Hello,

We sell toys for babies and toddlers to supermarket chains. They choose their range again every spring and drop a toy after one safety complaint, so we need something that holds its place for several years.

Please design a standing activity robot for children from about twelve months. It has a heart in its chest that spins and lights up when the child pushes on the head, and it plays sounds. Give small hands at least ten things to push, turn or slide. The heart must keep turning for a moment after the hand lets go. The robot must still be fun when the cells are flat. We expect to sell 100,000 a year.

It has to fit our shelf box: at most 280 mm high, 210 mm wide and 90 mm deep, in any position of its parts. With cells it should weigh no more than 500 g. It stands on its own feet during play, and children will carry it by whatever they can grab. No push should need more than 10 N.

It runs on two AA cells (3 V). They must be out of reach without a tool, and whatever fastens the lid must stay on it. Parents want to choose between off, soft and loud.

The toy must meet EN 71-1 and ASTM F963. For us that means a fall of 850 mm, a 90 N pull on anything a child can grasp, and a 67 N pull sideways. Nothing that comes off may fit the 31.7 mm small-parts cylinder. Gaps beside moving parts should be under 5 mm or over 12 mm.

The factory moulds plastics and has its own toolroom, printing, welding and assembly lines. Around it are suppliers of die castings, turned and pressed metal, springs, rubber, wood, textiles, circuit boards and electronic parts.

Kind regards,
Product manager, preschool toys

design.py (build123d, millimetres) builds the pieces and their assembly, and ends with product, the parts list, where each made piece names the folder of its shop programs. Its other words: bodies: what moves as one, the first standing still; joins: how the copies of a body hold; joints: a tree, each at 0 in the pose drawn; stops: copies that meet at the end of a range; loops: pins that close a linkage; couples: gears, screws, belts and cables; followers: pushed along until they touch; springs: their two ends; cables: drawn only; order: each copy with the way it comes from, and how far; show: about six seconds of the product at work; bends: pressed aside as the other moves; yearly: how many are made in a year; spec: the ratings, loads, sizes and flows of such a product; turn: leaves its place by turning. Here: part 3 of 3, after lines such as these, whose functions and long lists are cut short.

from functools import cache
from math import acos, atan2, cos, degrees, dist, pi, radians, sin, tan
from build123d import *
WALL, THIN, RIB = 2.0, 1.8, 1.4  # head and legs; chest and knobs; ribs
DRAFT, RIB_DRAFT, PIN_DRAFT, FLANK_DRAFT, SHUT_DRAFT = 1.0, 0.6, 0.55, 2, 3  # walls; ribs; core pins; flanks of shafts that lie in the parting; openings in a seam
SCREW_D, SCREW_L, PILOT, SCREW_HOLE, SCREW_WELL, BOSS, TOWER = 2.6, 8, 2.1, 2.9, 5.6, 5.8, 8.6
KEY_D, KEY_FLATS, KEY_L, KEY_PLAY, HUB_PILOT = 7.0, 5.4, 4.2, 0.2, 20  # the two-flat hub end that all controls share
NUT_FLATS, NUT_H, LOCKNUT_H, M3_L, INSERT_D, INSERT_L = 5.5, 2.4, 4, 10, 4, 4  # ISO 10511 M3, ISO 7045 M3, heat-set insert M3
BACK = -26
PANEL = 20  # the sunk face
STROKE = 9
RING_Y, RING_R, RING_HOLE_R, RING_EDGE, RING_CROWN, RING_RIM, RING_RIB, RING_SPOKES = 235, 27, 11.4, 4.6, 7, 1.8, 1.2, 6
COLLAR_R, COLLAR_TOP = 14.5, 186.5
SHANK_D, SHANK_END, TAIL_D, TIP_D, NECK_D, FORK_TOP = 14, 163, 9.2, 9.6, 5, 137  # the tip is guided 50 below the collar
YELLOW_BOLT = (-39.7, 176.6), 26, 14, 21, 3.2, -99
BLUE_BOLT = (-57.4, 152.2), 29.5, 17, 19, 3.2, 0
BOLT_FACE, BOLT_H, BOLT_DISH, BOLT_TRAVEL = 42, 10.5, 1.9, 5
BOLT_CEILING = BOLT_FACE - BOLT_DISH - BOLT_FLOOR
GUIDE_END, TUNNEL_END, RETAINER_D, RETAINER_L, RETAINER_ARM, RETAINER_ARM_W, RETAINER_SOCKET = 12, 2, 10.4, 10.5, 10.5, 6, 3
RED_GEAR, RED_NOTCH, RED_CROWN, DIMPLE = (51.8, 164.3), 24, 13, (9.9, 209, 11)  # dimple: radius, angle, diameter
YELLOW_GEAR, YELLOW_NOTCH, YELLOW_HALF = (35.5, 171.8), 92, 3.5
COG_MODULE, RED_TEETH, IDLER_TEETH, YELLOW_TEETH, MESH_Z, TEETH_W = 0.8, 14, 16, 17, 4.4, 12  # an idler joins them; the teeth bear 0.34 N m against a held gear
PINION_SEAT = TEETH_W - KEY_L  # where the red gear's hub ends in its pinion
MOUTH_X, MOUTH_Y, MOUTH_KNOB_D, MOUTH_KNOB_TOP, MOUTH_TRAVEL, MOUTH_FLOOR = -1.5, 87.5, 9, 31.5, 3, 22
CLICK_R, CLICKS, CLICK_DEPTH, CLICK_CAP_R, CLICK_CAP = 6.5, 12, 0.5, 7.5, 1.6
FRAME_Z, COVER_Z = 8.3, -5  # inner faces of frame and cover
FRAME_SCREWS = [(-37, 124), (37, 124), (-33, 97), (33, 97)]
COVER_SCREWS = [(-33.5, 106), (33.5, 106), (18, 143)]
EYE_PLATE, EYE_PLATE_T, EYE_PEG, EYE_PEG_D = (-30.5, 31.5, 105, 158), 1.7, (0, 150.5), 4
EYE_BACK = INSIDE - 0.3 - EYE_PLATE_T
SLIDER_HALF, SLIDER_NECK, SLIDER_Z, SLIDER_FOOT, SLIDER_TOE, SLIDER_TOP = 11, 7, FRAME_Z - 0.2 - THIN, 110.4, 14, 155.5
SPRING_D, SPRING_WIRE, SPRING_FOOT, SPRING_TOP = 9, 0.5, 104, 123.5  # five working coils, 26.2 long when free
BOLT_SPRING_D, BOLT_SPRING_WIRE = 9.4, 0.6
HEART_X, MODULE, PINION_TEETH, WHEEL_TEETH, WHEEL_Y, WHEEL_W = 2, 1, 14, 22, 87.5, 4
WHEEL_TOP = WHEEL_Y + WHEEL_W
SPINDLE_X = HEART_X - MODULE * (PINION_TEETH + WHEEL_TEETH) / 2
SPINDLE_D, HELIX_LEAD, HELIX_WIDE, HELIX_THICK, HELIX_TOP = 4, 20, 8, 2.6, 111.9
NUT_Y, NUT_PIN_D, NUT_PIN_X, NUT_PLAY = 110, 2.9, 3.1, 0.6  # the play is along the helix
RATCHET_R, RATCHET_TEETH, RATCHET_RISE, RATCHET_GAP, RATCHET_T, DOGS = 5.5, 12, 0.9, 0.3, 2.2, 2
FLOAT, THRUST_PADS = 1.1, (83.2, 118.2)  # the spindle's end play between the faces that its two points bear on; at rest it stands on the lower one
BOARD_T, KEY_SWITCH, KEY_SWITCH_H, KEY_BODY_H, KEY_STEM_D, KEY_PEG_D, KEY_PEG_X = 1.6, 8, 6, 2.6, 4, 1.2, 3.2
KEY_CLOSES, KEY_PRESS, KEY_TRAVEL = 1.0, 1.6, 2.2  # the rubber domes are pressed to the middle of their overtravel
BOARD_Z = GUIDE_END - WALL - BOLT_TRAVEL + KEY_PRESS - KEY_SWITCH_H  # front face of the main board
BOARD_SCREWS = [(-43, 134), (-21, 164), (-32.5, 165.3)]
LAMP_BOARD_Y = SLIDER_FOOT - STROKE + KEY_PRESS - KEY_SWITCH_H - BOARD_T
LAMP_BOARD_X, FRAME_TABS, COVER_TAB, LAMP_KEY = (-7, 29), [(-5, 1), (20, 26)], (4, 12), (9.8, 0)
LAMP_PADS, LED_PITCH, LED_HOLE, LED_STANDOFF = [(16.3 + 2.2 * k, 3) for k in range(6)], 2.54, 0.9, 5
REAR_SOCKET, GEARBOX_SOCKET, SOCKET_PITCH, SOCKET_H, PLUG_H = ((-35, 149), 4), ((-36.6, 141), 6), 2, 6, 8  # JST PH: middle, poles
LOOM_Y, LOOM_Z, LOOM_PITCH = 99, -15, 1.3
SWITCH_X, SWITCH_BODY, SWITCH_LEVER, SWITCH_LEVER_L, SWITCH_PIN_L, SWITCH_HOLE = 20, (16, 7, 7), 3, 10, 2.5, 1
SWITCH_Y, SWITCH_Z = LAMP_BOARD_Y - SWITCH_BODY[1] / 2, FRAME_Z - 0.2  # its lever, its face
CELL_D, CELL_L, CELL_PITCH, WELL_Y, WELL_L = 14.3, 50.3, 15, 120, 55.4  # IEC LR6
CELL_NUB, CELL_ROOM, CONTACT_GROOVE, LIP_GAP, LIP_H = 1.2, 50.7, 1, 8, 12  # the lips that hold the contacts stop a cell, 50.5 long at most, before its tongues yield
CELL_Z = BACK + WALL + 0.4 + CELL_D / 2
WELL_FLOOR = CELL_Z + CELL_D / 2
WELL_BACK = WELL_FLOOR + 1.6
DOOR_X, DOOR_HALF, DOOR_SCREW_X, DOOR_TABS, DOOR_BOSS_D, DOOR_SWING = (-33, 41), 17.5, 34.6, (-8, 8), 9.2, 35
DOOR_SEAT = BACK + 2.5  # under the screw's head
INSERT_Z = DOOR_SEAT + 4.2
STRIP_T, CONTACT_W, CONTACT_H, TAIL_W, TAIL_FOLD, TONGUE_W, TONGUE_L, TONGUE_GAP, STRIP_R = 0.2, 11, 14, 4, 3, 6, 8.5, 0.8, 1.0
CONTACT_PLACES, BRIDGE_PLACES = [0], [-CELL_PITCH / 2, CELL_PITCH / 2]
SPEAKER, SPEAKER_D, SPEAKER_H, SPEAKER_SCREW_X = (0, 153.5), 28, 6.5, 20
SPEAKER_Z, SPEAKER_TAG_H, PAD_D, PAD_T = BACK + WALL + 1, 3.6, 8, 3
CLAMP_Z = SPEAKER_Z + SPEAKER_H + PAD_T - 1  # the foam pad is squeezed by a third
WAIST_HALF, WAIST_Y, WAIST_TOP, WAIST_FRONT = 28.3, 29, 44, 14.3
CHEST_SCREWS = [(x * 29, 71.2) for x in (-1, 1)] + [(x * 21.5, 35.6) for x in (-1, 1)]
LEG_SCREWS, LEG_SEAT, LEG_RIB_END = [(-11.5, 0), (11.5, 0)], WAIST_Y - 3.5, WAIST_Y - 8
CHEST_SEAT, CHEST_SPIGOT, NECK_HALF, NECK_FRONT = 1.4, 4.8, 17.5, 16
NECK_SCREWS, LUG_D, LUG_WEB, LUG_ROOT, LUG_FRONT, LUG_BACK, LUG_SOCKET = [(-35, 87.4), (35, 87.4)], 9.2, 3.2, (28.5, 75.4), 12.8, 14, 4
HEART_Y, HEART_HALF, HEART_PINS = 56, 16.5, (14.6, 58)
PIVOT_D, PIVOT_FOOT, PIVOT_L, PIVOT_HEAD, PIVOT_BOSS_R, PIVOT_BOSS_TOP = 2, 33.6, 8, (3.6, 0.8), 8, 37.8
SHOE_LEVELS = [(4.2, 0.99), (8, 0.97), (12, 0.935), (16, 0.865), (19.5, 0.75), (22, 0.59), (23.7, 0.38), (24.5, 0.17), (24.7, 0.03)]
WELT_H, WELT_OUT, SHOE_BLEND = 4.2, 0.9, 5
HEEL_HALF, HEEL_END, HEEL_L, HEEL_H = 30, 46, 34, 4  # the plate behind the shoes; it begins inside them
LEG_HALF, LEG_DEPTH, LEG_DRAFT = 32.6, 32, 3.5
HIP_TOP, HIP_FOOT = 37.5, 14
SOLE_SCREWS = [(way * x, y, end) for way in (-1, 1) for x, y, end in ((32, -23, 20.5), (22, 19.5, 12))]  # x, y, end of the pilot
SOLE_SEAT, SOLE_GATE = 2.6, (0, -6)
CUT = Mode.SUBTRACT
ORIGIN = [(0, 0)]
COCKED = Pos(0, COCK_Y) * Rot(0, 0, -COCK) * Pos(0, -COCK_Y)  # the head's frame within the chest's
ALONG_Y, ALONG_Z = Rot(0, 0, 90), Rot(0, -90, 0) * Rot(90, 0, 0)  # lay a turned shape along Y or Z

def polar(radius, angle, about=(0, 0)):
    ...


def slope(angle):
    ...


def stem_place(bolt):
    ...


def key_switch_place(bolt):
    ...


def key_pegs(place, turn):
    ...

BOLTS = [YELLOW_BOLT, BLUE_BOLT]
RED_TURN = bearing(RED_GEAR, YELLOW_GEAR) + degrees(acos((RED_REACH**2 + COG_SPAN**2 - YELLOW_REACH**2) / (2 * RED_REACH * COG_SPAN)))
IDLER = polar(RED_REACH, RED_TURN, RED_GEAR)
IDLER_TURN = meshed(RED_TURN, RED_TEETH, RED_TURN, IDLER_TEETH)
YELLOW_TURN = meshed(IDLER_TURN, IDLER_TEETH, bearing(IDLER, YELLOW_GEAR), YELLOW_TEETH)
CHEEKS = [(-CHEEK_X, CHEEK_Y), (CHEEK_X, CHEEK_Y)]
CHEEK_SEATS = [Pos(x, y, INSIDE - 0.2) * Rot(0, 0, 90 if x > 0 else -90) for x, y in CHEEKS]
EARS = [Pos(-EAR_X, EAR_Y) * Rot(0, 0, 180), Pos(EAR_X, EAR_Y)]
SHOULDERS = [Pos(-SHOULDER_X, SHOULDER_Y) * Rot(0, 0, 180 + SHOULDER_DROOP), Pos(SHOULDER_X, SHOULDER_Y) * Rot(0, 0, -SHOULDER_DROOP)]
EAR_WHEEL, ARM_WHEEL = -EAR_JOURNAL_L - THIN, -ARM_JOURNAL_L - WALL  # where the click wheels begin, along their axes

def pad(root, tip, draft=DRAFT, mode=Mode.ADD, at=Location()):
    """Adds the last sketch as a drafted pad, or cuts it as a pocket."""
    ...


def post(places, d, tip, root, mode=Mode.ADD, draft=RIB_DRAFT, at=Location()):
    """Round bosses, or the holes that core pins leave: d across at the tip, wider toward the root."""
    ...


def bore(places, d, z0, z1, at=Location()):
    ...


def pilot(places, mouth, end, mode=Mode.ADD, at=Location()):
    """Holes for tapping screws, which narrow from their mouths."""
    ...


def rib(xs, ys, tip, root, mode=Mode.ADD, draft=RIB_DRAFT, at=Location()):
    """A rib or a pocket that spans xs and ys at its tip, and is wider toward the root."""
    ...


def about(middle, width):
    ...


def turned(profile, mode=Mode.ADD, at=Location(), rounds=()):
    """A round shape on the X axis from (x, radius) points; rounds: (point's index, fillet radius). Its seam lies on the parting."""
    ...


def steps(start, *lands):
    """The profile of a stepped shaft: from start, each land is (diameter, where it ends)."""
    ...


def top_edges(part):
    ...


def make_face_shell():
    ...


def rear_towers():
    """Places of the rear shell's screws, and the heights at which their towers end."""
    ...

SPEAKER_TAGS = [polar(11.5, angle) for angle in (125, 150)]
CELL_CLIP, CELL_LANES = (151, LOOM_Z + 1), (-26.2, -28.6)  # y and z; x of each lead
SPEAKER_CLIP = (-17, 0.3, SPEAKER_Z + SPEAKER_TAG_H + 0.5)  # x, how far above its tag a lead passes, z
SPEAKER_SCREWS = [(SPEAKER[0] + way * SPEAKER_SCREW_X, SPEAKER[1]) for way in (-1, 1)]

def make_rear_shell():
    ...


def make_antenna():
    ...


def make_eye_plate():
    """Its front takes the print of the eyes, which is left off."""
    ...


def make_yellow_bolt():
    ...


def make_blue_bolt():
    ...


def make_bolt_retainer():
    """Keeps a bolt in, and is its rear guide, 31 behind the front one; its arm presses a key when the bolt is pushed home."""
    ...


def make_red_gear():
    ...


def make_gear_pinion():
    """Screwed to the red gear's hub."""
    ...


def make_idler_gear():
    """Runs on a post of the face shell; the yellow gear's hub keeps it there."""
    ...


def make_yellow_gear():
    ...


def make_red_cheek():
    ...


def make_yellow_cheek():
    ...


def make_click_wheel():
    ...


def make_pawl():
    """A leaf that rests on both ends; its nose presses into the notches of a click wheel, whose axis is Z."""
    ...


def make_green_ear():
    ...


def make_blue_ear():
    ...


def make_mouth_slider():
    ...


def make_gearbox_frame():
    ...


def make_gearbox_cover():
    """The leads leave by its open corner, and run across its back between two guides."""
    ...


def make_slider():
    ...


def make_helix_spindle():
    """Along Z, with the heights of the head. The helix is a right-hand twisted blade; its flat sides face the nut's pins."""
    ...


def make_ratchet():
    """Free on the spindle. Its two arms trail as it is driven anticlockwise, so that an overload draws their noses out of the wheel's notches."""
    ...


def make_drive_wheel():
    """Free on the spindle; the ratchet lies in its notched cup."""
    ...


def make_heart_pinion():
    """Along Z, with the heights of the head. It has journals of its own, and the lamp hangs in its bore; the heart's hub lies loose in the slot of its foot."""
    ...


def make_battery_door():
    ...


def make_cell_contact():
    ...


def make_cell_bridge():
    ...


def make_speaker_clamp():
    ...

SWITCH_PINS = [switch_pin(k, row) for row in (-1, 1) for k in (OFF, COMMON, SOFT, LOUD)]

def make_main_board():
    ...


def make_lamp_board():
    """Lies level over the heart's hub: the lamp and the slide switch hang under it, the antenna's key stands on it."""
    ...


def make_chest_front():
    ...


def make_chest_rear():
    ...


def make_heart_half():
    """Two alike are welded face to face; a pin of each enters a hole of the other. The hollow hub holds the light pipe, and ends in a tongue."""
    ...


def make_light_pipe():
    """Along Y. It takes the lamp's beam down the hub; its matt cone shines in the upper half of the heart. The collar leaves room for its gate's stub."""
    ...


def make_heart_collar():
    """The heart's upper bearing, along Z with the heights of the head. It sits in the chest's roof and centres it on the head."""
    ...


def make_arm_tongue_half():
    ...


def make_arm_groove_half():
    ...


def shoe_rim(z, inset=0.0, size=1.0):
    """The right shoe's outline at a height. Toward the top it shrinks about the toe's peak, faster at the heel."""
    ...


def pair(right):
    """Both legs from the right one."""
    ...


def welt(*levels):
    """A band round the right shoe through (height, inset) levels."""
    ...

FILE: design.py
def outer_welt():
    """The band round both shoes, blended where they meet."""
    rims = []
    for z, out in ((0, WELT_OUT), (WELT_H - 0.7, WELT_OUT - 0.1), (WELT_H, WELT_OUT - 0.6)):
        with BuildSketch() as plan:
            add(Face(shoe_rim(0, -out)))
            split(bisect_by=Plane.YZ)
            mirror(about=Plane.YZ)
            fillet([v for v in plan.vertices() if abs(v.X) < 0.01], SHOE_BLEND - 0.5 - out)
        rims.append(Pos(0, 0, z) * plan.face().outer_wire())
    return Solid.make_loft(rims, ruled=True)


@cache
def leg_form(inset=0.0):
    """Both shoes above their welt, and the right leg; or, with an inset, the room in the right shoe and leg."""
    top, foot = SHOE_LEVELS[-1][0], WELT_H - inset
    with BuildPart() as form:
        add(Solid.make_loft([shoe_rim(foot + (z - WELT_H) * (top - inset - foot) / (top - WELT_H), inset, size) for z, size in SHOE_LEVELS]))
        if not inset:
            add(pair(form.part), mode=Mode.REPLACE)
            fillet(form.edges().filter_by(lambda edge: abs(edge.center().X) < 0.01 and edge.center().Z > foot + 1), SHOE_BLEND)
        with BuildSketch():
            with Locations((LEG_HALF - inset, 0)):
                RectangleRounded(LEG_HALF + 3.4 - 1.5 * inset, LEG_DEPTH - 2 * inset, 6.5 - inset, align=(Align.MAX, Align.CENTER))
        pad(WELT_H + 2, WAIST_Y + 0.2 - inset * 1.1, LEG_DRAFT)
    return form.part


def hip(half_width, top, lean_out):
    """An arch that rises beside the waist, its outer face leaning in."""
    with BuildPart() as arch:
        with BuildSketch(Plane.YZ.offset(WAIST_HALF + 0.3)) as side:
            Polygon((-half_width - 2.5, HIP_FOOT), (half_width + 2.5, HIP_FOOT), (half_width, top), (-half_width, top), align=None)
            fillet(side.vertices().group_by(Axis.Y)[-1], half_width - 2)
        extrude(amount=10)
        split(bisect_by=Plane(origin=(lean_out, 0, HIP_TOP), z_dir=(1, 0, slope(11))), keep=Keep.BOTTOM)
        fillet(max(arch.faces(), key=lambda face: face.center().X).edges().filter_by(lambda edge: edge.center().Z > HIP_FOOT + 1), 1)
    return arch.part

@cache
def make_legs():
    screws = SOLE_SCREWS[2:]
    with BuildPart() as room:  # with the rebate and the bosses for the sole
        add(leg_form(WALL))
        post([(x, y) for x, y, _ in screws], BOSS, SOLE_SEAT + WALL, WAIST_Y, CUT)
        for x, y, end in screws:
            pilot([(x, y)], SOLE_SEAT + WALL - 0.5, end)
        add(welt((-1, 0.8), (WELT_H - WALL, 0.9)))
        post(LEG_SCREWS[1:], TOWER + 0.6, LEG_RIB_END, WAIST_Y + 1, CUT)  # the chest's screw stands in a tower on a cross rib
        rib(about(LEG_SCREWS[1][0], RIB), about(0, LEG_DEPTH), LEG_RIB_END + 0.3, WAIST_Y + 1, CUT)
        post(LEG_SCREWS[1:], SCREW_WELL + 0.6, LEG_SEAT, LEG_RIB_END - 1)
        post(LEG_SCREWS[1:], 3.4, LEG_SEAT - 1, WAIST_Y + 1, draft=0)
    with BuildPart() as seat:  # it follows the draft of the waist
        with BuildSketch(Plane.YZ):
            Polygon((-20, WAIST_Y + 20 * slope(RIB_DRAFT)), (0, WAIST_Y), (20, WAIST_Y + 20 * slope(RIB_DRAFT)), (20, WAIST_TOP), (-20, WAIST_TOP), align=None)
        extrude(amount=LEG_HALF, both=True)
        rib(about(0, 2 * WAIST_HALF + 0.6), about(0, 50), WAIST_Y - 1, WAIST_TOP + 1, Mode.INTERSECT, DRAFT)
    with BuildPart() as heel:  # a tray, open below, that helps the toy to stand when the antenna is pushed
        with BuildSketch():
            with Locations((0, HEEL_END)):
                RectangleRounded(2 * HEEL_HALF, HEEL_L, 8, align=(Align.CENTER, Align.MAX))
        pad(0, HEEL_H)
        fillet(top_edges(heel), 1)
        with BuildSketch():
            with Locations((0, HEEL_END - WALL)):
                RectangleRounded(2 * (HEEL_HALF - WALL), HEEL_L, 8 - WALL, align=(Align.CENTER, Align.MAX))
        pad(-1, HEEL_H - WALL, mode=CUT)
        for x in (6, 18):
            rib(about(x, RIB), (HEEL_END - HEEL_L + 2, HEEL_END - 1), 0.3, HEEL_H - 1)
    with BuildPart() as leg:
        add(leg_form())
        add([outer_welt(), *heel.solids(), *(hip(11.5, HIP_TOP, 30.6) + hip(7, HIP_TOP - 3.5, 31.7)).solids()])
        add([*seat.solids(), *room.solids()], mode=CUT)
    return pair(leg.part)


@cache
def make_sole():
    screws = [(x, y) for x, y, _ in SOLE_SCREWS[2:]]
    with BuildPart() as ribs:
        post(screws, TOWER + 0.4, SOLE_SEAT + WALL, WALL)
        rib(about(22, RIB), (-32, 16), WALL + 2.5, WALL)
        rib((-5, 44), about(-6, RIB), WALL + 2.4, WALL)
        post([SOLE_GATE], 3, SOLE_SEAT + WALL, WALL)
    with BuildPart() as holes:
        for x, y in screws:
            turned([(-1, SCREW_WELL / 2 + 0.1), (SOLE_SEAT, SCREW_WELL / 2), (SOLE_SEAT, SCREW_HOLE / 2), (SOLE_SEAT + WALL, SCREW_HOLE / 2)], at=Pos(x, y) * ALONG_Z)
    with BuildPart() as sole:
        add(welt((0, 1.1), (WALL, 1.2)))
        add(ribs.part)
        add(holes.part, mode=CUT)
    return pair(sole.part)


# Bought parts, modelled to their sizes


def screw(d, length, head_d, head_h, point):
    """A pan head screw with a cross recess; the head bears on z = 0."""
    with BuildPart() as part:
        turned([(-length, d / 2 - point[0]), (point[1] - length, d / 2), (0, d / 2), (0, head_d / 2), (head_h * 0.55, head_d / 2), (head_h, head_d * 0.33)], at=ALONG_Z)
        with BuildSketch(Plane.XY.offset(head_h)):
            Rectangle(d, 0.7)
            Rectangle(0.7, d)
        extrude(amount=-head_h * 0.55, mode=CUT)
    return part.part


def make_screw():
    return screw(SCREW_D, SCREW_L, 4.9, 2.16, (1.05, 2.08))


def make_m3_screw():
    return screw(3, M3_L, 5.6, 2.4, (0.35, 0.36))


def make_locknut():
    with BuildPart() as nut:
        with BuildSketch():
            RegularPolygon(NUT_FLATS / 2, 6, major_radius=False)
        extrude(amount=NUT_H)
        turned([(NUT_H, 2.6), (LOCKNUT_H, 2.2)], at=ALONG_Z)
        bore(ORIGIN, 3, 0, LOCKNUT_H)
    return nut.part


def tube(outer, inner, length):
    with BuildPart() as part:
        post(ORIGIN, outer, 0, length, draft=0)
        bore(ORIGIN, inner, 0, length)
    return part.part


def make_captive_washer():
    return tube(6, 3, 0.5)


def make_insert():
    with BuildPart() as insert:
        post(ORIGIN, INSERT_D, 0, -INSERT_L, draft=0)
        bore(ORIGIN, 3, 0, -INSERT_L)
    return insert.part


def make_return_spring():
    return tube(SPRING_D, SPRING_D - 2 * SPRING_WIRE, SPRING_TOP - SPRING_FOOT)


def make_bolt_spring():
    return tube(BOLT_SPRING_D, BOLT_SPRING_D - 2 * BOLT_SPRING_WIRE, BOLT_CEILING - PANEL)


def stack(*lands, start=0):
    """A stepped round part along Z."""
    with BuildPart() as part:
        turned(steps(start, *lands), at=ALONG_Z)
    return part.part


def make_heart_shaft():
    return stack((PIVOT_D, PIVOT_L), (PIVOT_HEAD[0], PIVOT_L + PIVOT_HEAD[1]))


def make_cell():
    return stack((CELL_D, CELL_L - CELL_NUB), (5.1, CELL_L))


def make_speaker():
    with BuildPart() as speaker:
        turned([(0, SPEAKER_D / 2), (2, SPEAKER_D / 2), (3.6, 8), (3.6, 7), (SPEAKER_H, 7)], at=ALONG_Z)
        turned([(-0.1, SPEAKER_D / 2 - 2), (1.6, 4)], CUT, ALONG_Z)
        post(SPEAKER_TAGS, 2, SPEAKER_TAG_H, 2, draft=0)
    return speaker.part


def make_speaker_pad():
    return stack((PAD_D, PAD_T))


def make_lamp():
    with BuildPart() as lamp:
        turned(steps(0, (3.8, 1), (3, 5.16)), at=ALONG_Z, rounds=[(-1, 1.4)])
        post([(way * LED_PITCH / 2, 0) for way in (-1, 1)], 0.5, -LED_STANDOFF - BOARD_T - 1, 0, draft=0)
    return lamp.part


def make_key_switch():
    """The foot and the web of a rubber key; two pegs are drawn into the board."""
    with BuildPart() as body:
        turned([(0, KEY_SWITCH / 2), (1, KEY_SWITCH / 2), (1, KEY_SWITCH / 2 - 0.7), (KEY_BODY_H, KEY_STEM_D / 2 + 0.5)], at=ALONG_Z)
        bore(ORIGIN, KEY_STEM_D + 0.1, KEY_BODY_H - 0.2 - KEY_TRAVEL, KEY_BODY_H)
        post(key_pegs((0, 0), 0), KEY_PEG_D, -BOARD_T - 0.5, 0, draft=0)
    return body.part


def make_key_dome():
    return stack((KEY_STEM_D, KEY_SWITCH_H), start=KEY_BODY_H - 0.2)


def make_slide_switch():
    """Its face is z = 0; the solder pins stand on its upper side."""
    length, width, height = SWITCH_BODY
    with BuildPart() as switch:
        rib(about(0, length), about(0, width), 0, -height, draft=0)
        rib(about(0, SWITCH_LEVER + 2 * MOUTH_TRAVEL), about(0, SWITCH_LEVER + 0.1), -2, 0, CUT, 0)
        post(SWITCH_PINS, 0.7, width / 2 + SWITCH_PIN_L, width / 2, draft=0, at=Pos(-SWITCH_X, 0, -SWITCH_Z) * Rot(-90, 0, 0))
    return switch.part


def make_switch_lever():
    with BuildPart() as lever:
        rib(about(0, SWITCH_LEVER), about(0, SWITCH_LEVER), -2, SWITCH_LEVER_L, draft=0)
    return lever.part


def make_socket(poles):
    """A shrouded header, with a slot for its plug's key."""
    length = SOCKET_PITCH * (poles - 1)
    with BuildPart() as socket:
        rib(about(0, length + 3.9), about(0, 4.5), 0, SOCKET_H, draft=0)
        rib(about(0, length + 2.8), about(0, 3.4), 1.4, SOCKET_H, CUT, 0)
        rib(about(0, length - 1), (0, 3), 3.5, SOCKET_H, CUT, 0)
    return socket.part


def make_plug(poles):
    length = SOCKET_PITCH * (poles - 1)
    with BuildPart() as plug:
        rib(about(0, length + 2.82), about(0, 3.42), 1.4, PLUG_H, draft=0)
        rib(about(0, length - 1.2), (0, 2.25), 3.6, PLUG_H, draft=0)
        rib(about(0, length + 3.8), about(0, 4.5), PLUG_H - 1, PLUG_H, draft=0)
    return plug.part


# Places: the chest's and the head's frames stand up, and the pieces lie in them
BODY = Rot(90, 0, 0)
HEAD = BODY * COCKED
UPRIGHT = Rot(-90, 0, 0)  # a piece's Z along the height
FLIP = Rot(180, 0, 0)
ON_X = Plane.YZ.location  # a click wheel's Z along X, its pawl in front
SPINDLE = HEAD * Pos(SPINDLE_X, 0) * UPRIGHT
HEART_AXIS = HEAD * Pos(HEART_X, 0) * UPRIGHT
LAMP_DECK = HEAD * UPRIGHT * Pos(0, 0, LAMP_BOARD_Y)
RED_AXIS = HEAD * Pos(*RED_GEAR) * Rot(0, 0, RED_TURN)
ARMS = [BODY * SHOULDERS[0] * FLIP, BODY * SHOULDERS[1]]
CLICK_PLACES = [HEAD * seat for seat in CHEEK_SEATS] + [HEAD * ear * Pos(EAR_WHEEL, 0) * ON_X for ear in EARS] + [BODY * shoulder * Pos(ARM_WHEEL, 0) * ON_X for shoulder in SHOULDERS]
KEY_PLACES = [HEAD * Pos(*key_switch_place(bolt), BOARD_Z) * Rot(0, 0, bolt[5]) for bolt in BOLTS] + [LAMP_DECK * Pos(*LAMP_KEY, BOARD_T)]
SWITCH_PLACE = HEAD * Pos(SWITCH_X, SWITCH_Y, SWITCH_Z)
REAR_PLUG, GEARBOX_PLUG = (HEAD * Pos(*at, BOARD_Z - BOARD_T) * FLIP for at, _ in (REAR_SOCKET, GEARBOX_SOCKET))
DOOR_SCREW = HEAD * Pos(DOOR_SCREW_X, WELL_Y)


def well_end(way, y):
    """On an end wall of the battery well, facing the cells."""
    return HEAD * Plane(origin=(way * WELL_L / 2, y, WELL_FLOOR), x_dir=(0, -way, 0), z_dir=(-way, 0, 0)).location * Rot(0, 0, 180)


def point(frame, *at):
    return [round(v, 3) for v in (frame * Pos(*at)).position]


def way(frame, *along):
    return [round(v, 5) for v in (frame * Pos(*along)).position - frame.position]


if __name__ == "__main__":
    tapping, m3, nut, cell, contact, bolt_spring = make_screw(), make_m3_screw(), make_locknut(), make_cell(), make_cell_contact(), make_bolt_spring()
    key_switch, key_dome = make_key_switch(), make_key_dome()
    assembly = Compound(children=[
        HEAD * make_face_shell(),  # Face shell-1
        HEAD * make_rear_shell(),  # Rear shell-1
        HEAD * make_antenna(),  # Antenna-1
        HEAD * make_eye_plate(),  # Eye plate-1
        HEAD * Pos(*YELLOW_BOLT[0], PANEL) * make_yellow_bolt(),  # Yellow bolt-1
        HEAD * Pos(*BLUE_BOLT[0], PANEL) * make_blue_bolt(),  # Blue bolt-1
        *[HEAD * stem_place(bolt) * Pos(0, 0, GUIDE_END) * make_bolt_retainer() for bolt in BOLTS],  # Bolt retainer
        *[HEAD * stem_place(bolt) * Pos(0, 0, PANEL) * bolt_spring for bolt in BOLTS],  # Bolt spring
        *[HEAD * stem_place(bolt) * Pos(0, 0, GUIDE_END - WALL - RETAINER_SOCKET) * FLIP * tapping for bolt in BOLTS],  # Bolt screw
        RED_AXIS * Pos(0, 0, PANEL) * make_red_gear(),  # Red gear-1
        RED_AXIS * Pos(0, 0, MESH_Z) * make_gear_pinion(),  # Gear pinion-1
        RED_AXIS * Pos(0, 0, MESH_Z + PINION_SEAT - WALL) * FLIP * tapping,  # Gear screw-1
        HEAD * Pos(*IDLER, MESH_Z) * Rot(0, 0, IDLER_TURN) * make_idler_gear(),  # Idler gear-1
        HEAD * Pos(*YELLOW_GEAR) * Rot(0, 0, YELLOW_TURN) * make_yellow_gear(),  # Yellow gear-1
        HEAD * Pos(*CHEEKS[0], PANEL) * make_red_cheek(),  # Red cheek-1
        HEAD * Pos(*CHEEKS[1], PANEL) * make_yellow_cheek(),  # Yellow cheek-1
        *[place * Pos(0, 0, -KEY_L - CLICK_CAP) * FLIP * tapping for place in CLICK_PLACES[:2]],  # Cheek screw
        HEAD * EARS[0] * make_green_ear(),  # Green ear-1
        HEAD * EARS[1] * make_blue_ear(),  # Blue ear-1
        *[place * Rot(0, 0, 90 * (k < 2)) * make_click_wheel() for k, place in enumerate(CLICK_PLACES)],  # Click wheel
        *[place * make_pawl() for place in CLICK_PLACES],  # Pawl
        HEAD * Pos(MOUTH_X, MOUTH_Y) * make_mouth_slider(),  # Mouth slider-1
        HEAD * make_gearbox_frame(),  # Gearbox frame-1
        *[HEAD * Pos(x, y, FRAME_Z) * FLIP * tapping for x, y in FRAME_SCREWS],  # Frame screw
        HEAD * make_gearbox_cover(),  # Gearbox cover-1
        *[HEAD * Pos(x, y, COVER_Z - THIN) * FLIP * tapping for x, y in COVER_SCREWS],  # Cover screw
        HEAD * make_slider(),  # Slider-1
        HEAD * UPRIGHT * Pos(0, 0, SPRING_FOOT) * make_return_spring(),  # Return spring-1
        SPINDLE * make_helix_spindle(),  # Helix spindle-1
        SPINDLE * Pos(0, 0, WHEEL_Y + WHEEL_W - RATCHET_T) * make_ratchet(),  # Ratchet-1
        SPINDLE * Pos(0, 0, WHEEL_Y) * make_drive_wheel(),  # Drive wheel-1
        HEART_AXIS * make_heart_pinion(),  # Heart pinion-1
        *[HEAD * Pos(HEART_X, 0) * Rot(0, turn, 0) * make_heart_half() for turn in (0, 180)],  # Heart half
        HEAD * Pos(HEART_X, 0) * make_light_pipe(),  # Light pipe-1
        HEART_AXIS * Pos(0, 0, PIVOT_FOOT) * make_heart_shaft(),  # Heart shaft-1
        HEART_AXIS * make_heart_collar(),  # Heart collar-1
        HEAD * Pos(0, 0, BOARD_Z - BOARD_T) * make_main_board(),  # Main board-1
        *[HEAD * Pos(x, y, BOARD_Z - BOARD_T) * FLIP * tapping for x, y in BOARD_SCREWS],  # Board screw
        REAR_PLUG * make_socket(REAR_SOCKET[1]),  # Rear socket-1
        REAR_PLUG * make_plug(REAR_SOCKET[1]),  # Rear plug-1
        GEARBOX_PLUG * make_socket(GEARBOX_SOCKET[1]),  # Gearbox socket-1
        GEARBOX_PLUG * make_plug(GEARBOX_SOCKET[1]),  # Gearbox plug-1
        LAMP_DECK * make_lamp_board(),  # Lamp board-1
        LAMP_DECK * Pos(HEART_X, 0, -LED_STANDOFF) * FLIP * make_lamp(),  # Heart LED-1
        *[place * key_switch for place in KEY_PLACES],  # Key switch
        *[place * key_dome for place in KEY_PLACES],  # Key dome
        SWITCH_PLACE * make_slide_switch(),  # Slide switch-1
        SWITCH_PLACE * make_switch_lever(),  # Switch lever-1
        HEAD * Pos(*SPEAKER, SPEAKER_Z) * make_speaker(),  # Speaker-1
        HEAD * Pos(*SPEAKER, CLAMP_Z) * make_speaker_clamp(),  # Speaker clamp-1
        HEAD * Pos(*SPEAKER, CLAMP_Z - PAD_T) * make_speaker_pad(),  # Speaker pad-1
        *[HEAD * Pos(x, y, CLAMP_Z + WALL) * tapping for x, y in SPEAKER_SCREWS],  # Speaker screw
        *[well_end(-1, WELL_Y + y) * contact for y in BRIDGE_PLACES],  # Cell contact
        well_end(1, WELL_Y) * make_cell_bridge(),  # Cell bridge-1
        *[HEAD * Pos(row * CELL_L / 2, WELL_Y + row * CELL_PITCH / 2, CELL_Z) * Rot(0, -90 * row, 0) * cell for row in (-1, 1)],  # Cell
        HEAD * make_battery_door(),  # Battery door-1
        DOOR_SCREW * Pos(0, 0, DOOR_SEAT) * FLIP * m3,  # Door screw-1
        DOOR_SCREW * Pos(0, 0, DOOR_SEAT + 1.6) * make_captive_washer(),  # Captive washer-1
        DOOR_SCREW * Pos(0, 0, INSERT_Z + INSERT_L) * make_insert(),  # Door insert-1
        *[HEAD * Pos(x, y, end - WALL) * FLIP * tapping for places, end in rear_towers() for x, y in places],  # Head screw
        BODY * make_chest_front(),  # Chest front-1
        BODY * make_chest_rear(),  # Chest rear-1
        *[BODY * Pos(x, y, -CHEST_SEAT) * FLIP * tapping for x, y in CHEST_SCREWS],  # Chest screw
        *[HEAD * Pos(x, y, FRAME_Z) * FLIP * tapping for x, y in NECK_SCREWS],  # Neck screw
        ARMS[0] * make_arm_groove_half(),  # Yellow arm front-1
        ARMS[0] * make_arm_tongue_half(),  # Yellow arm rear-1
        ARMS[1] * make_arm_tongue_half(),  # Red arm front-1
        ARMS[1] * make_arm_groove_half(),  # Red arm rear-1
        make_legs(),  # Legs-1
        *[Pos(x, 0, WAIST_Y + THIN) * Rot(0, 0, 90) * nut for x, _ in LEG_SCREWS],  # Leg nut
        *[Pos(x, 0, LEG_SEAT) * FLIP * m3 for x, _ in LEG_SCREWS],  # Leg screw
        make_sole(),  # Sole-1
        *[Pos(x, y, SOLE_SEAT) * FLIP * tapping for x, y, _ in SOLE_SCREWS],  # Sole screw
    ])

UP, RIGHT, FORWARD, BEHIND, BELOW = way(HEAD, 0, 1, 0), way(HEAD, 1, 0, 0), [0, -1, 0], [0, 1, 0], [0, 0, -1]
WHITE, GREEN, BLUE, RED, YELLOW, NATURAL = (f"{colour} plastic" for colour in ("#eeeef2", "#74c02a", "#1b62b8", "#d8151f", "#fad210", "#e8e4d8"))
ACETAL = "acetal (POM)"


def made(folder, finish, material="ABS", **more):
    return {"folder": folder, "material": material, "finish": finish, **more}


def copies(name, count):
    return [f"{name}-{k + 1}" for k in range(count)]


def hinge(name, frame, at, axis, on="frame", **more):
    return {"name": name, "type": "hinge", "on": on, "moves": name, "at": point(frame, *at), "axis": axis, **more}


def slide(name, at, axis, travel, **more):
    return {"name": name, "type": "slide", "on": "frame", "moves": name, "at": point(HEAD, *at), "axis": axis, "range": travel, **more}


def put(source, travel, *names):
    return [{"put": name if isinstance(name, list) else [name], "from": source, "travel": travel} for name in names]


def group(name, first, *more):
    return [{"group": name, "steps": [{"put": [first]}, *(step for some in more for step in some)]}]


def wire(colour, *points):
    """A lead of 26 AWG through points of the head's frame."""
    return {"d": 1, "finish": f"{colour} plastic", "through": [["frame", point(HEAD, *at)] for at in points]}


def poles(socket):
    """Where the leads enter a plug, from left to right."""
    (x, y), count = socket
    return [(x + SOCKET_PITCH * (k - (count - 1) / 2), y, BOARD_Z - BOARD_T - PLUG_H) for k in range(count)]


def loom(lane, colour, *start):
    """A lead from the gearbox: up into its lane, across the back of the cover, round the corner of the battery well and up to the plug."""
    (x, plug_y, plug_z), y = poles(GEARBOX_SOCKET)[-1 - lane], LOOM_Y - lane * LOOM_PITCH
    turn_x, turn_y, (out_x, out_y, _) = 3 - WELL_L / 2, WELL_Y - CELL_PITCH + 1, start[-1]
    rise = [(out_x - 0.3, (out_y + y) / 2, LOOM_Z + 3.6), (out_x - 2.8, y - 0.6, LOOM_Z + 0.8)]
    flat = [(out_x - 10, y), (-5, y), (turn_x, y), (turn_x + 0.7 * (x - turn_x), turn_y + 0.7 * (y - turn_y)), (x, turn_y), (x, WELL_Y), (x, plug_y - 6)]
    return wire(colour, *start, *rise, *((*at, LOOM_Z) for at in flat), (x, plug_y - 1.8, LOOM_Z + 1.8), (x, plug_y, plug_z))


def lamp_lead(lane, colour):
    x, z = LAMP_PADS[lane][0], -LAMP_PADS[lane][1]
    return loom(lane, colour, (x, LAMP_BOARD_Y, z), (x, LAMP_BOARD_Y - 2, z - 0.7), (x, LAMP_BOARD_Y - 3.4, COVER_Z - 0.8), (x, LAMP_BOARD_Y - 3, COVER_Z - THIN - 1.6))


def slack(middle, radius, z, angles):
    return [(*polar(radius, angle, middle), z) for angle in angles]


def cell_lead(pole, colour):
    """Up the back of the battery well, through its clip, and round a loop to the plug."""
    x, y, z = 2.5 - WELL_L / 2, WELL_Y + BRIDGE_PLACES[1 - pole], WELL_BACK + STRIP_T + 0.6
    plug_x, plug_y, plug_z = poles(REAR_SOCKET)[pole]
    lane, (clip_y, deep), middle = CELL_LANES[pole], CELL_CLIP, (-38.5, plug_y + 9.5)
    return wire(colour, (x, y, z), (lane, y + 7, z), (lane, WELL_Y + CELL_PITCH + 2, z), (lane, clip_y - 7, (z + deep) / 2), (lane, clip_y - 1.5, deep + 0.1), (lane, clip_y + 2, deep),
                *slack(middle, lane - middle[0], deep, (0, 45, 90, 135, 180, 215)), (plug_x - 5, plug_y + 0.3 + 2.2 * pole, deep), (plug_x - 1.3, plug_y + 0.7 * pole, deep + 1.6), (plug_x, plug_y, plug_z))


def speaker_lead(tag, colour):
    x, y, z = SPEAKER[0] + SPEAKER_TAGS[tag][0], SPEAKER[1] + SPEAKER_TAGS[tag][1], SPEAKER_Z + SPEAKER_TAG_H + 0.5
    plug_x, plug_y, plug_z = poles(REAR_SOCKET)[3 - tag]
    middle, radius, deep = (-39, plug_y + 2), 10 - 1.6 * tag, BACK + 5
    return wire(colour, (x, y, z), (x - 3, y + 0.3, z + 0.3), (SPEAKER_CLIP[0] + 1.5, y + SPEAKER_CLIP[1], z), (SPEAKER_CLIP[0] - 5, y + SPEAKER_CLIP[1], z), *slack(middle, radius, deep, (80, 125, 170, 210, 250 - 8 * tag, 295 - 22 * tag)),
                (plug_x - 0.4 - 0.3 * tag, plug_y - 2.4 - 0.4 * tag, deep + 4.5 - 0.5 * tag), (plug_x, plug_y - 0.4, plug_z - 3.5), (plug_x, plug_y, plug_z))


def against(direction):
    return [-v for v in direction]


TAPPING, M3_SCREW, M3_NUT = {"bought": f"TAPPING {SCREW_D}x{SCREW_L}"}, {"bought": f"ISO7045 M3x{M3_L}"}, {"bought": "ISO10511 M3"}
KEY_UNIT = f"conductive rubber key switch, dome {KEY_SWITCH} x {KEY_SWITCH_H} with carbon pill, hollow top and two pegs, spring return 1.2 N, closes at {KEY_CLOSES} mm of {KEY_TRAVEL} mm, 12 V 30 mA"
SLIDE_UNIT = "slide switch 2P3T with side lever, for boards, 16 x 7 x 7, 3 mm steps with detents, 30 V 0.5 A"
ARM_AXES = [way(BODY * shoulder, 1, 0, 0) for shoulder in SHOULDERS]
CLICK_JOINTS = ["red cheek", "yellow cheek", "green ear", "blue ear", "yellow arm", "red arm"]
CLICK_HOLDS = {name: [f"Pawl-{k + 1}", f"Click wheel-{k + 1}"] for k, name in enumerate(CLICK_JOINTS)}
CLUTCH = ["Ratchet-1", "Drive wheel-1"]
PUSH = 360 * STROKE / HELIX_LEAD  # degrees of the spindle
KEYS = {"yellow key": ["Key dome-1", "Bolt retainer-1"], "blue key": ["Key dome-2", "Bolt retainer-2"], "antenna key": ["Key dome-3", "Slider-1"]}

product = {
    "name": "Baby activity robot toy",
    "yearly": 100000,
    "pieces": {
        "Face shell": made("face_shell", WHITE),
        "Rear shell": made("rear_shell", WHITE),
        "Antenna": made("antenna", GREEN),
        "Eye plate": made("eye_plate", "#a9cde8 plastic"),
        "Yellow bolt": made("yellow_bolt", YELLOW),
        "Blue bolt": made("blue_bolt", BLUE),
        "Bolt retainer": made("bolt_retainer", NATURAL, ACETAL),
        "Bolt spring": made("bolt_spring", "stainless steel", "stainless steel 304"),
        "Red gear": made("red_gear", RED),
        "Gear pinion": made("gear_pinion", NATURAL, ACETAL),
        "Idler gear": made("idler_gear", NATURAL, "PA6"),
        "Yellow gear": made("yellow_gear", YELLOW),
        "Red cheek": made("red_cheek", RED),
        "Yellow cheek": made("yellow_cheek", YELLOW),
        "Green ear": made("green_ear", GREEN),
        "Blue ear": made("blue_ear", BLUE),
        "Click wheel": made("click_wheel", NATURAL, ACETAL),
        "Pawl": made("pawl", NATURAL, ACETAL, flexible=True),
        "Mouth slider": made("mouth_slider", RED),
        "Gearbox frame": made("gearbox_frame", WHITE),
        "Gearbox cover": made("gearbox_cover", WHITE),
        "Slider": made("slider", NATURAL, ACETAL),
        "Return spring": made("return_spring", "stainless steel", "stainless steel 304"),
        "Helix spindle": made("helix_spindle", NATURAL, "PA6"),
        "Ratchet": made("ratchet", NATURAL, ACETAL, flexible=True),
        "Drive wheel": made("drive_wheel", NATURAL, ACETAL),
        "Heart pinion": made("heart_pinion", NATURAL, "PA6"),
        "Heart half": made("heart_half", "#d3260f translucent plastic", "PC", set=True),
        "Light pipe": made("light_pipe", "clear", "PC"),
        "Heart collar": made("heart_collar", BLUE, ACETAL),
        "Main board": made("main_board", "green", "FR4"),
        "Lamp board": made("lamp_board", "green", "FR4"),
        "Speaker clamp": made("speaker_clamp", WHITE),
        "Cell contact": made("cell_contact", "nickel", "stainless spring steel 301", flexible=True, set=True),
        "Cell bridge": made("cell_bridge", "nickel", "stainless spring steel 301", flexible=True, set=True),
        "Battery door": made("battery_door", WHITE),
        "Chest front": made("chest_front", BLUE),
        "Chest rear": made("chest_rear", BLUE),
        "Yellow arm front": made("arm_groove_half", YELLOW),
        "Yellow arm rear": made("arm_tongue_half", YELLOW, set=True),
        "Red arm front": made("arm_tongue_half", RED, set=True),
        "Red arm rear": made("arm_groove_half", RED),
        "Legs": made("legs", GREEN),
        "Sole": made("sole", GREEN),
        **{f"{name} screw": TAPPING for name in ("Bolt", "Gear", "Cheek", "Frame", "Cover", "Board", "Speaker", "Head", "Neck", "Chest", "Sole")},
        "Door screw": M3_SCREW,
        "Leg screw": M3_SCREW,
        "Door insert": {"bought": f"INSERT M3x{INSERT_L}"},
        "Leg nut": M3_NUT,
        "Captive washer": {"bought": "push-on retaining washer M3, 6 x 0.5", "material": "PA6", "finish": NATURAL, "grams": 0.02},
        "Heart shaft": {"bought": "flat head steel pin 2 x 8", "material": "stainless steel 304", "finish": "stainless steel", "grams": 0.3},
        "Heart LED": {"bought": f"red LED 3 mm, 30 degrees, 2 V 20 mA, leads formed for a {LED_STANDOFF} mm stand-off", "material": "resin", "finish": "clear", "grams": 0.1},
        "Cell": {"bought": "CELL AA"},
        "Speaker": {"bought": "speaker 28 mm, 8 ohm 0.5 W", "material": "steel DC01", "finish": "zinc steel", "grams": 7},
        "Speaker pad": {"bought": f"self-adhesive foam pad {PAD_D} x {PAD_T}", "material": "foam", "finish": "black rubber", "grams": 0.02},
        "Key switch": {"bought": KEY_UNIT, "material": "silicone", "finish": "grey rubber", "grams": 0.1},
        "Key dome": {"bought": KEY_UNIT, "material": "silicone", "finish": "grey rubber", "grams": 0.05},
        **{f"{name} {kind}": {"bought": f"JST PH {what}, {poles} poles, 2 A", "material": "PA6", "finish": NATURAL, "grams": 0.3}
           for name, (_, poles) in (("Rear", REAR_SOCKET), ("Gearbox", GEARBOX_SOCKET)) for kind, what in (("socket", "header"), ("plug", "plug with crimp terminals"))},
        "Slide switch": {"bought": SLIDE_UNIT, "material": "steel DC01", "finish": "zinc steel", "grams": 1.6},
        "Switch lever": {"bought": SLIDE_UNIT, "material": "PA6", "finish": "black plastic", "grams": 0.1},
    },
    "bodies": {
        "frame": [],
        "plunger": ["Slider-1"],
        "antenna": ["Antenna-1"],
        "eyes": ["Eye plate-1"],
        "helix": ["Helix spindle-1"],
        "wheel": ["Drive wheel-1"],
        "clutch": ["Ratchet-1"],
        "heart": [*copies("Heart half", 2), "Heart shaft-1", "Light pipe-1", "Heart pinion-1"],
        "yellow bolt": ["Yellow bolt-1", "Bolt retainer-1", "Bolt screw-1"],
        "blue bolt": ["Blue bolt-1", "Bolt retainer-2", "Bolt screw-2"],
        "red gear": ["Red gear-1", "Gear pinion-1", "Gear screw-1"],
        "idler": ["Idler gear-1"],
        "yellow gear": ["Yellow gear-1"],
        "red cheek": ["Red cheek-1", "Click wheel-1", "Cheek screw-1"],
        "yellow cheek": ["Yellow cheek-1", "Click wheel-2", "Cheek screw-2"],
        "green ear": ["Green ear-1", "Click wheel-3"],
        "blue ear": ["Blue ear-1", "Click wheel-4"],
        "yellow arm": ["Yellow arm front-1", "Yellow arm rear-1", "Click wheel-5"],
        "red arm": ["Red arm front-1", "Red arm rear-1", "Click wheel-6"],
        "mouth": ["Mouth slider-1", "Switch lever-1"],
        **{name: [dome] for name, (dome, _) in KEYS.items()},
    },
    "joins": [
        # Welded by ultrasound; the halves are drawn as welded, and moulded with the ridges that melt
        ["Heart half-1", "Heart half-2", "weld"],
        ["Yellow arm front-1", "Yellow arm rear-1", "weld"],
        ["Red arm front-1", "Red arm rear-1", "weld"],
        ["Door insert-1", "Rear shell-1", "press"],  # its knurl is melted in from inside, down to a shoulder
        ["Captive washer-1", "Door screw-1", "press"],  # its lips catch in the thread
        ["Speaker pad-1", "Speaker clamp-1", "glue"],
        ["Key switch-1", "Main board-1", "press"],
        ["Key switch-2", "Main board-1", "press"],
        ["Key switch-3", "Lamp board-1", "press"],
        ["Slide switch-1", "Lamp board-1", "solder"],
        ["Heart LED-1", "Lamp board-1", "solder"],
        *([f"{name} socket-1", "Main board-1", "solder"] for name in ("Rear", "Gearbox")),
        *([f"{name} plug-1", f"{name} socket-1", "press"] for name in ("Rear", "Gearbox")),  # held by the plug's friction latch
        *([name, "Rear shell-1", "stake"] for name in ("Cell contact-1", "Cell contact-2", "Cell bridge-1")),  # the tails are folded over
    ],

    "joints": [
        slide("plunger", (0, FORK_TOP, 0), against(UP), [0, STROKE]),
        hinge("antenna", HEAD, (0, COLLAR_TOP, 0), UP, "plunger"),
        slide("eyes", (*EYE_PEG, EYE_BACK), against(UP), [0, STROKE]),
        {**hinge("helix", HEAD, (SPINDLE_X, NUT_Y, 0), UP), "type": "turn-slide", "range": [0, FLOAT]},
        hinge("wheel", HEAD, (SPINDLE_X, WHEEL_Y, 0), UP),
        hinge("clutch", HEAD, (SPINDLE_X, WHEEL_TOP, 0), UP, "wheel", holds_by=CLUTCH),
        hinge("heart", HEAD, (HEART_X, HEART_Y, 0), UP),
        slide("yellow bolt", (*YELLOW_BOLT[0], PANEL), BEHIND, [0, BOLT_TRAVEL]),
        slide("blue bolt", (*BLUE_BOLT[0], PANEL), BEHIND, [0, BOLT_TRAVEL]),
        hinge("red gear", HEAD, (*RED_GEAR, PANEL), FORWARD),
        hinge("idler", HEAD, (*IDLER, MESH_Z), FORWARD),
        hinge("yellow gear", HEAD, (*YELLOW_GEAR, 0), FORWARD),
        *(hinge(name, place, (0, 0, 0), way(place, 0, 0, 1), holds_by=CLICK_HOLDS[name]) for name, place in zip(CLICK_JOINTS, CLICK_PLACES)),
        slide("mouth", (MOUTH_X, MOUTH_Y, MOUTH_FLOOR), RIGHT, [-MOUTH_TRAVEL, MOUTH_TRAVEL], holds_by=["Slide switch-1", "Switch lever-1"]),
        *({"name": name, "type": "slide", "on": "frame", "moves": name, "at": point(place, 0, 0, KEY_SWITCH_H), "axis": way(place, 0, 0, -1), "range": [0, KEY_TRAVEL]} for name, place in zip(KEYS, KEY_PLACES)),
    ],
    "stops": [
        {"joint": "plunger", "at": 0, "between": ["Slider-1", "Gearbox frame-1"]},
        {"joint": "plunger", "at": STROKE, "between": ["Antenna-1", "Face shell-1"]},
        *({"joint": f"{colour} bolt", "at": 0, "between": [f"Bolt retainer-{k}", "Face shell-1"]} for k, colour in ((1, "yellow"), (2, "blue"))),
        *({"joint": f"{colour} bolt", "at": BOLT_TRAVEL, "between": [f"{colour.title()} bolt-1", "Face shell-1"]} for colour in ("yellow", "blue")),
        *({"joint": "mouth", "at": end, "between": ["Mouth slider-1", "Face shell-1"]} for end in (-MOUTH_TRAVEL, MOUTH_TRAVEL)),
    ],
    "loops": [{"between": ["eyes", "plunger"], "at": point(HEAD, *EYE_PEG, SLIDER_Z + 1), "axis": FORWARD}],
    "couples": [
        {"follows": "helix.turn", "drive": "plunger", "ratio": 360 / HELIX_LEAD, "between": ["Helix spindle-1", "Slider-1"], "starts": 2},
        {"follows": "heart", "drive": "wheel", "ratio": -WHEEL_TEETH / PINION_TEETH, "between": ["Heart pinion-1", "Drive wheel-1"]},
        {"follows": "idler", "drive": "red gear", "ratio": -RED_TEETH / IDLER_TEETH, "between": ["Idler gear-1", "Gear pinion-1"]},
        {"follows": "yellow gear", "drive": "idler", "ratio": -IDLER_TEETH / YELLOW_TEETH, "between": ["Yellow gear-1", "Idler gear-1"]},
    ],
    "followers": [
        *({"joint": name, "between": touching, "toward": -1} for name, touching in KEYS.items()),
        # The freewheel: turning anticlockwise, the dogs take the ratchet and the wheel along; when these run ahead, the dogs ride over the teeth
        {"joint": "helix.slide", "between": ["Helix spindle-1", "Ratchet-1"], "toward": -1},
    ],
    "bends": [*CLICK_HOLDS.values(), CLUTCH],
    "springs": [
        {"copy": "Return spring-1", "from": ["frame", point(HEAD, 0, SPRING_FOOT, 0)], "to": ["plunger", point(HEAD, 0, SPRING_TOP, 0)]},
        *({"copy": f"Bolt spring-{k + 1}", "from": ["frame", point(HEAD * stem_place(bolt), 0, 0, PANEL)], "to": [name, point(HEAD * stem_place(bolt), 0, 0, BOLT_CEILING)]} for k, (bolt, name) in enumerate(zip(BOLTS, ("yellow bolt", "blue bolt")))),
    ],
    # One rail: 3 V from two AA cells in series, 0.3 A at most, through the main board's 0.5 A resettable fuse, the slide switch and a
    # transistor against reversed cells. Rear plug: plus and minus of the cells; the speaker, 8 ohm, driven by a transistor, 0.23 A.
    # Gearbox plug: the slide switch's common, on and loud; the heart's LED, 16 mA through a transistor; the antenna's key; ground.
    # One pole of the switch feeds the board at soft and at loud, the other signals loud. It stands on the lamp board with the antenna's key,
    # and the bolts' keys on the main board. There is no motor.
    "cables": [
        cell_lead(0, "red"), cell_lead(1, "black"), speaker_lead(0, "yellow"), speaker_lead(1, "white"),
        *(lamp_lead(lane, colour) for lane, colour in enumerate(("black", "green", "blue", "grey", "orange", "red"))),
    ],
    "order": [
        {"put": ["Face shell-1"]},
        *put(FORWARD, 40, "Red cheek-1", "Yellow cheek-1", "Red gear-1", copies("Bolt spring", 2), "Yellow bolt-1", "Blue bolt-1"),
        *put(BEHIND, 40, copies("Pawl", 4), copies("Click wheel", 2), copies("Cheek screw", 2), copies("Bolt retainer", 2), copies("Bolt screw", 2), "Gear pinion-1", "Gear screw-1", "Idler gear-1"),
        *group("spindle", "Helix spindle-1", put(against(UP), 20, "Ratchet-1", "Drive wheel-1")),
        *group("lamp board", "Lamp board-1", put(against(UP), 15, "Heart LED-1", ["Slide switch-1", "Switch lever-1"]), put(UP, 10, ["Key switch-3", "Key dome-3"]), put(against(UP), 15, "Heart pinion-1")),
        *group("gears", "@spindle", put(UP, 20, "@lamp board")),
        *group("gearbox", "Gearbox frame-1", put(BEHIND, 30, "Slider-1", "Return spring-1", "@gears", "Antenna-1", "Gearbox cover-1", copies("Cover screw", 3))),
        *put(BEHIND, 45, "Mouth slider-1", "Eye plate-1", "@gearbox", copies("Frame screw", 4)),
        *group("heart", "Heart half-1", put(BEHIND, 10, "Heart shaft-1", "Light pipe-1", "Heart half-2"), put(UP, 25, "Heart collar-1")),
        *group("yellow arm", "Yellow arm front-1", put(BEHIND, 10, "Yellow arm rear-1"), put(against(ARM_AXES[0]), 10, "Click wheel-5")),
        *group("red arm", "Red arm front-1", put(BEHIND, 10, "Red arm rear-1"), put(against(ARM_AXES[1]), 10, "Click wheel-6")),
        *group("chest", "Chest front-1", put(BEHIND, 40, ["Pawl-5", "Pawl-6"], copies("Leg nut", 2), "@heart", "@yellow arm", "@red arm", "Chest rear-1", copies("Chest screw", 4)),
               put(BELOW, 40, "Legs-1", copies("Leg screw", 2), "Sole-1", copies("Sole screw", 4))),
        *put(BEHIND, 70, "@chest", copies("Neck screw", 2)),
        *group("main board", "Main board-1", put(FORWARD, 10, ["Key switch-1", "Key dome-1"], ["Key switch-2", "Key dome-2"]), put(BEHIND, 10, ["Rear socket-1", "Gearbox socket-1"])),
        *group("green ear", "Green ear-1", put(RIGHT, 10, "Click wheel-3")),
        *group("blue ear", "Blue ear-1", put(against(RIGHT), 10, "Click wheel-4")),
        *put(BEHIND, 40, "@main board", copies("Board screw", 3), "Gearbox plug-1", "@green ear", "@blue ear", "Yellow gear-1"),
        *group("clamp", "Speaker clamp-1", put(BEHIND, 10, "Speaker pad-1")),
        *group("rear shell", "Rear shell-1", put(FORWARD, 40, "Door insert-1", "Speaker-1", "@clamp", copies("Speaker screw", 2)), put(BEHIND, 30, copies("Cell contact", 2), "Cell bridge-1")),
        *put(BEHIND, 50, "Rear plug-1", "@rear shell", copies("Head screw", 6), copies("Cell", 2)),
        *put(BEHIND, 50, "Captive washer-1"),  # screw and washer are fitted to the door beforehand, and swing in with it
        {"put": ["Battery door-1"], "turn": {"at": point(HEAD, DOOR_X[0], WELL_Y, BACK), "axis": UP, "angle": DOOR_SWING}, "path": [way(HEAD * Rot(0, DOOR_SWING, 0), 4, 0, 0), [0, 30, 0]]},
        *put(BEHIND, 20, "Door screw-1"),
    ],
    "show": [
        {"move": {"mouth": MOUTH_TRAVEL, "yellow bolt": BOLT_TRAVEL, "red gear": 180, "red cheek": 90, "yellow cheek": 120}, "seconds": 1.3},
        {"move": {"plunger": STROKE, "wheel": PUSH, "yellow bolt": 0}, "light": True, "seconds": 0.5, "steady": True},
        {"move": {"plunger": 0, "wheel": 330, "blue bolt": BOLT_TRAVEL}, "light": True, "seconds": 0.6, "steady": True},
        {"move": {"wheel": 570, "blue bolt": 0, "antenna": 180, "green ear": 180, "blue ear": 180}, "light": True, "seconds": 1.2, "steady": True},
        {"move": {"plunger": STROKE, "wheel": 570 + PUSH}, "light": True, "seconds": 0.5, "steady": True},
        {"move": {"plunger": 0, "wheel": 900}, "light": True, "seconds": 0.6, "steady": True},
        {"move": {"wheel": 1170, "yellow arm": 210, "red arm": 210}, "light": True, "seconds": 1.6, "steady": True},
    ],
    "spec": {
        "size": [None, None, RING_Y + RING_R], "volts": 3, "use": "toy", "drop_mm": 850,
        "grams": 450,
        "loads": [  # the pull of EN 71-1 on what a child can grasp
            {"on": "Antenna-1", "newtons": 90, "way": UP, "at": point(HEAD, 0, RING_Y + RING_HOLE_R, 0)},
            {"on": "Red arm front-1", "newtons": 90, "way": ARM_AXES[1]},
            {"on": "Blue ear-1", "newtons": 90, "way": RIGHT},
            {"on": "Blue bolt-1", "newtons": 90, "way": FORWARD},
            # and the crosswise pull of ASTM F963
            {"on": "Antenna-1", "newtons": 67, "way": FORWARD, "at": point(HEAD, 0, RING_Y + RING_HOLE_R, 0)},
            {"on": "Yellow bolt-1", "newtons": 67, "way": RIGHT},
        ],
    },
}
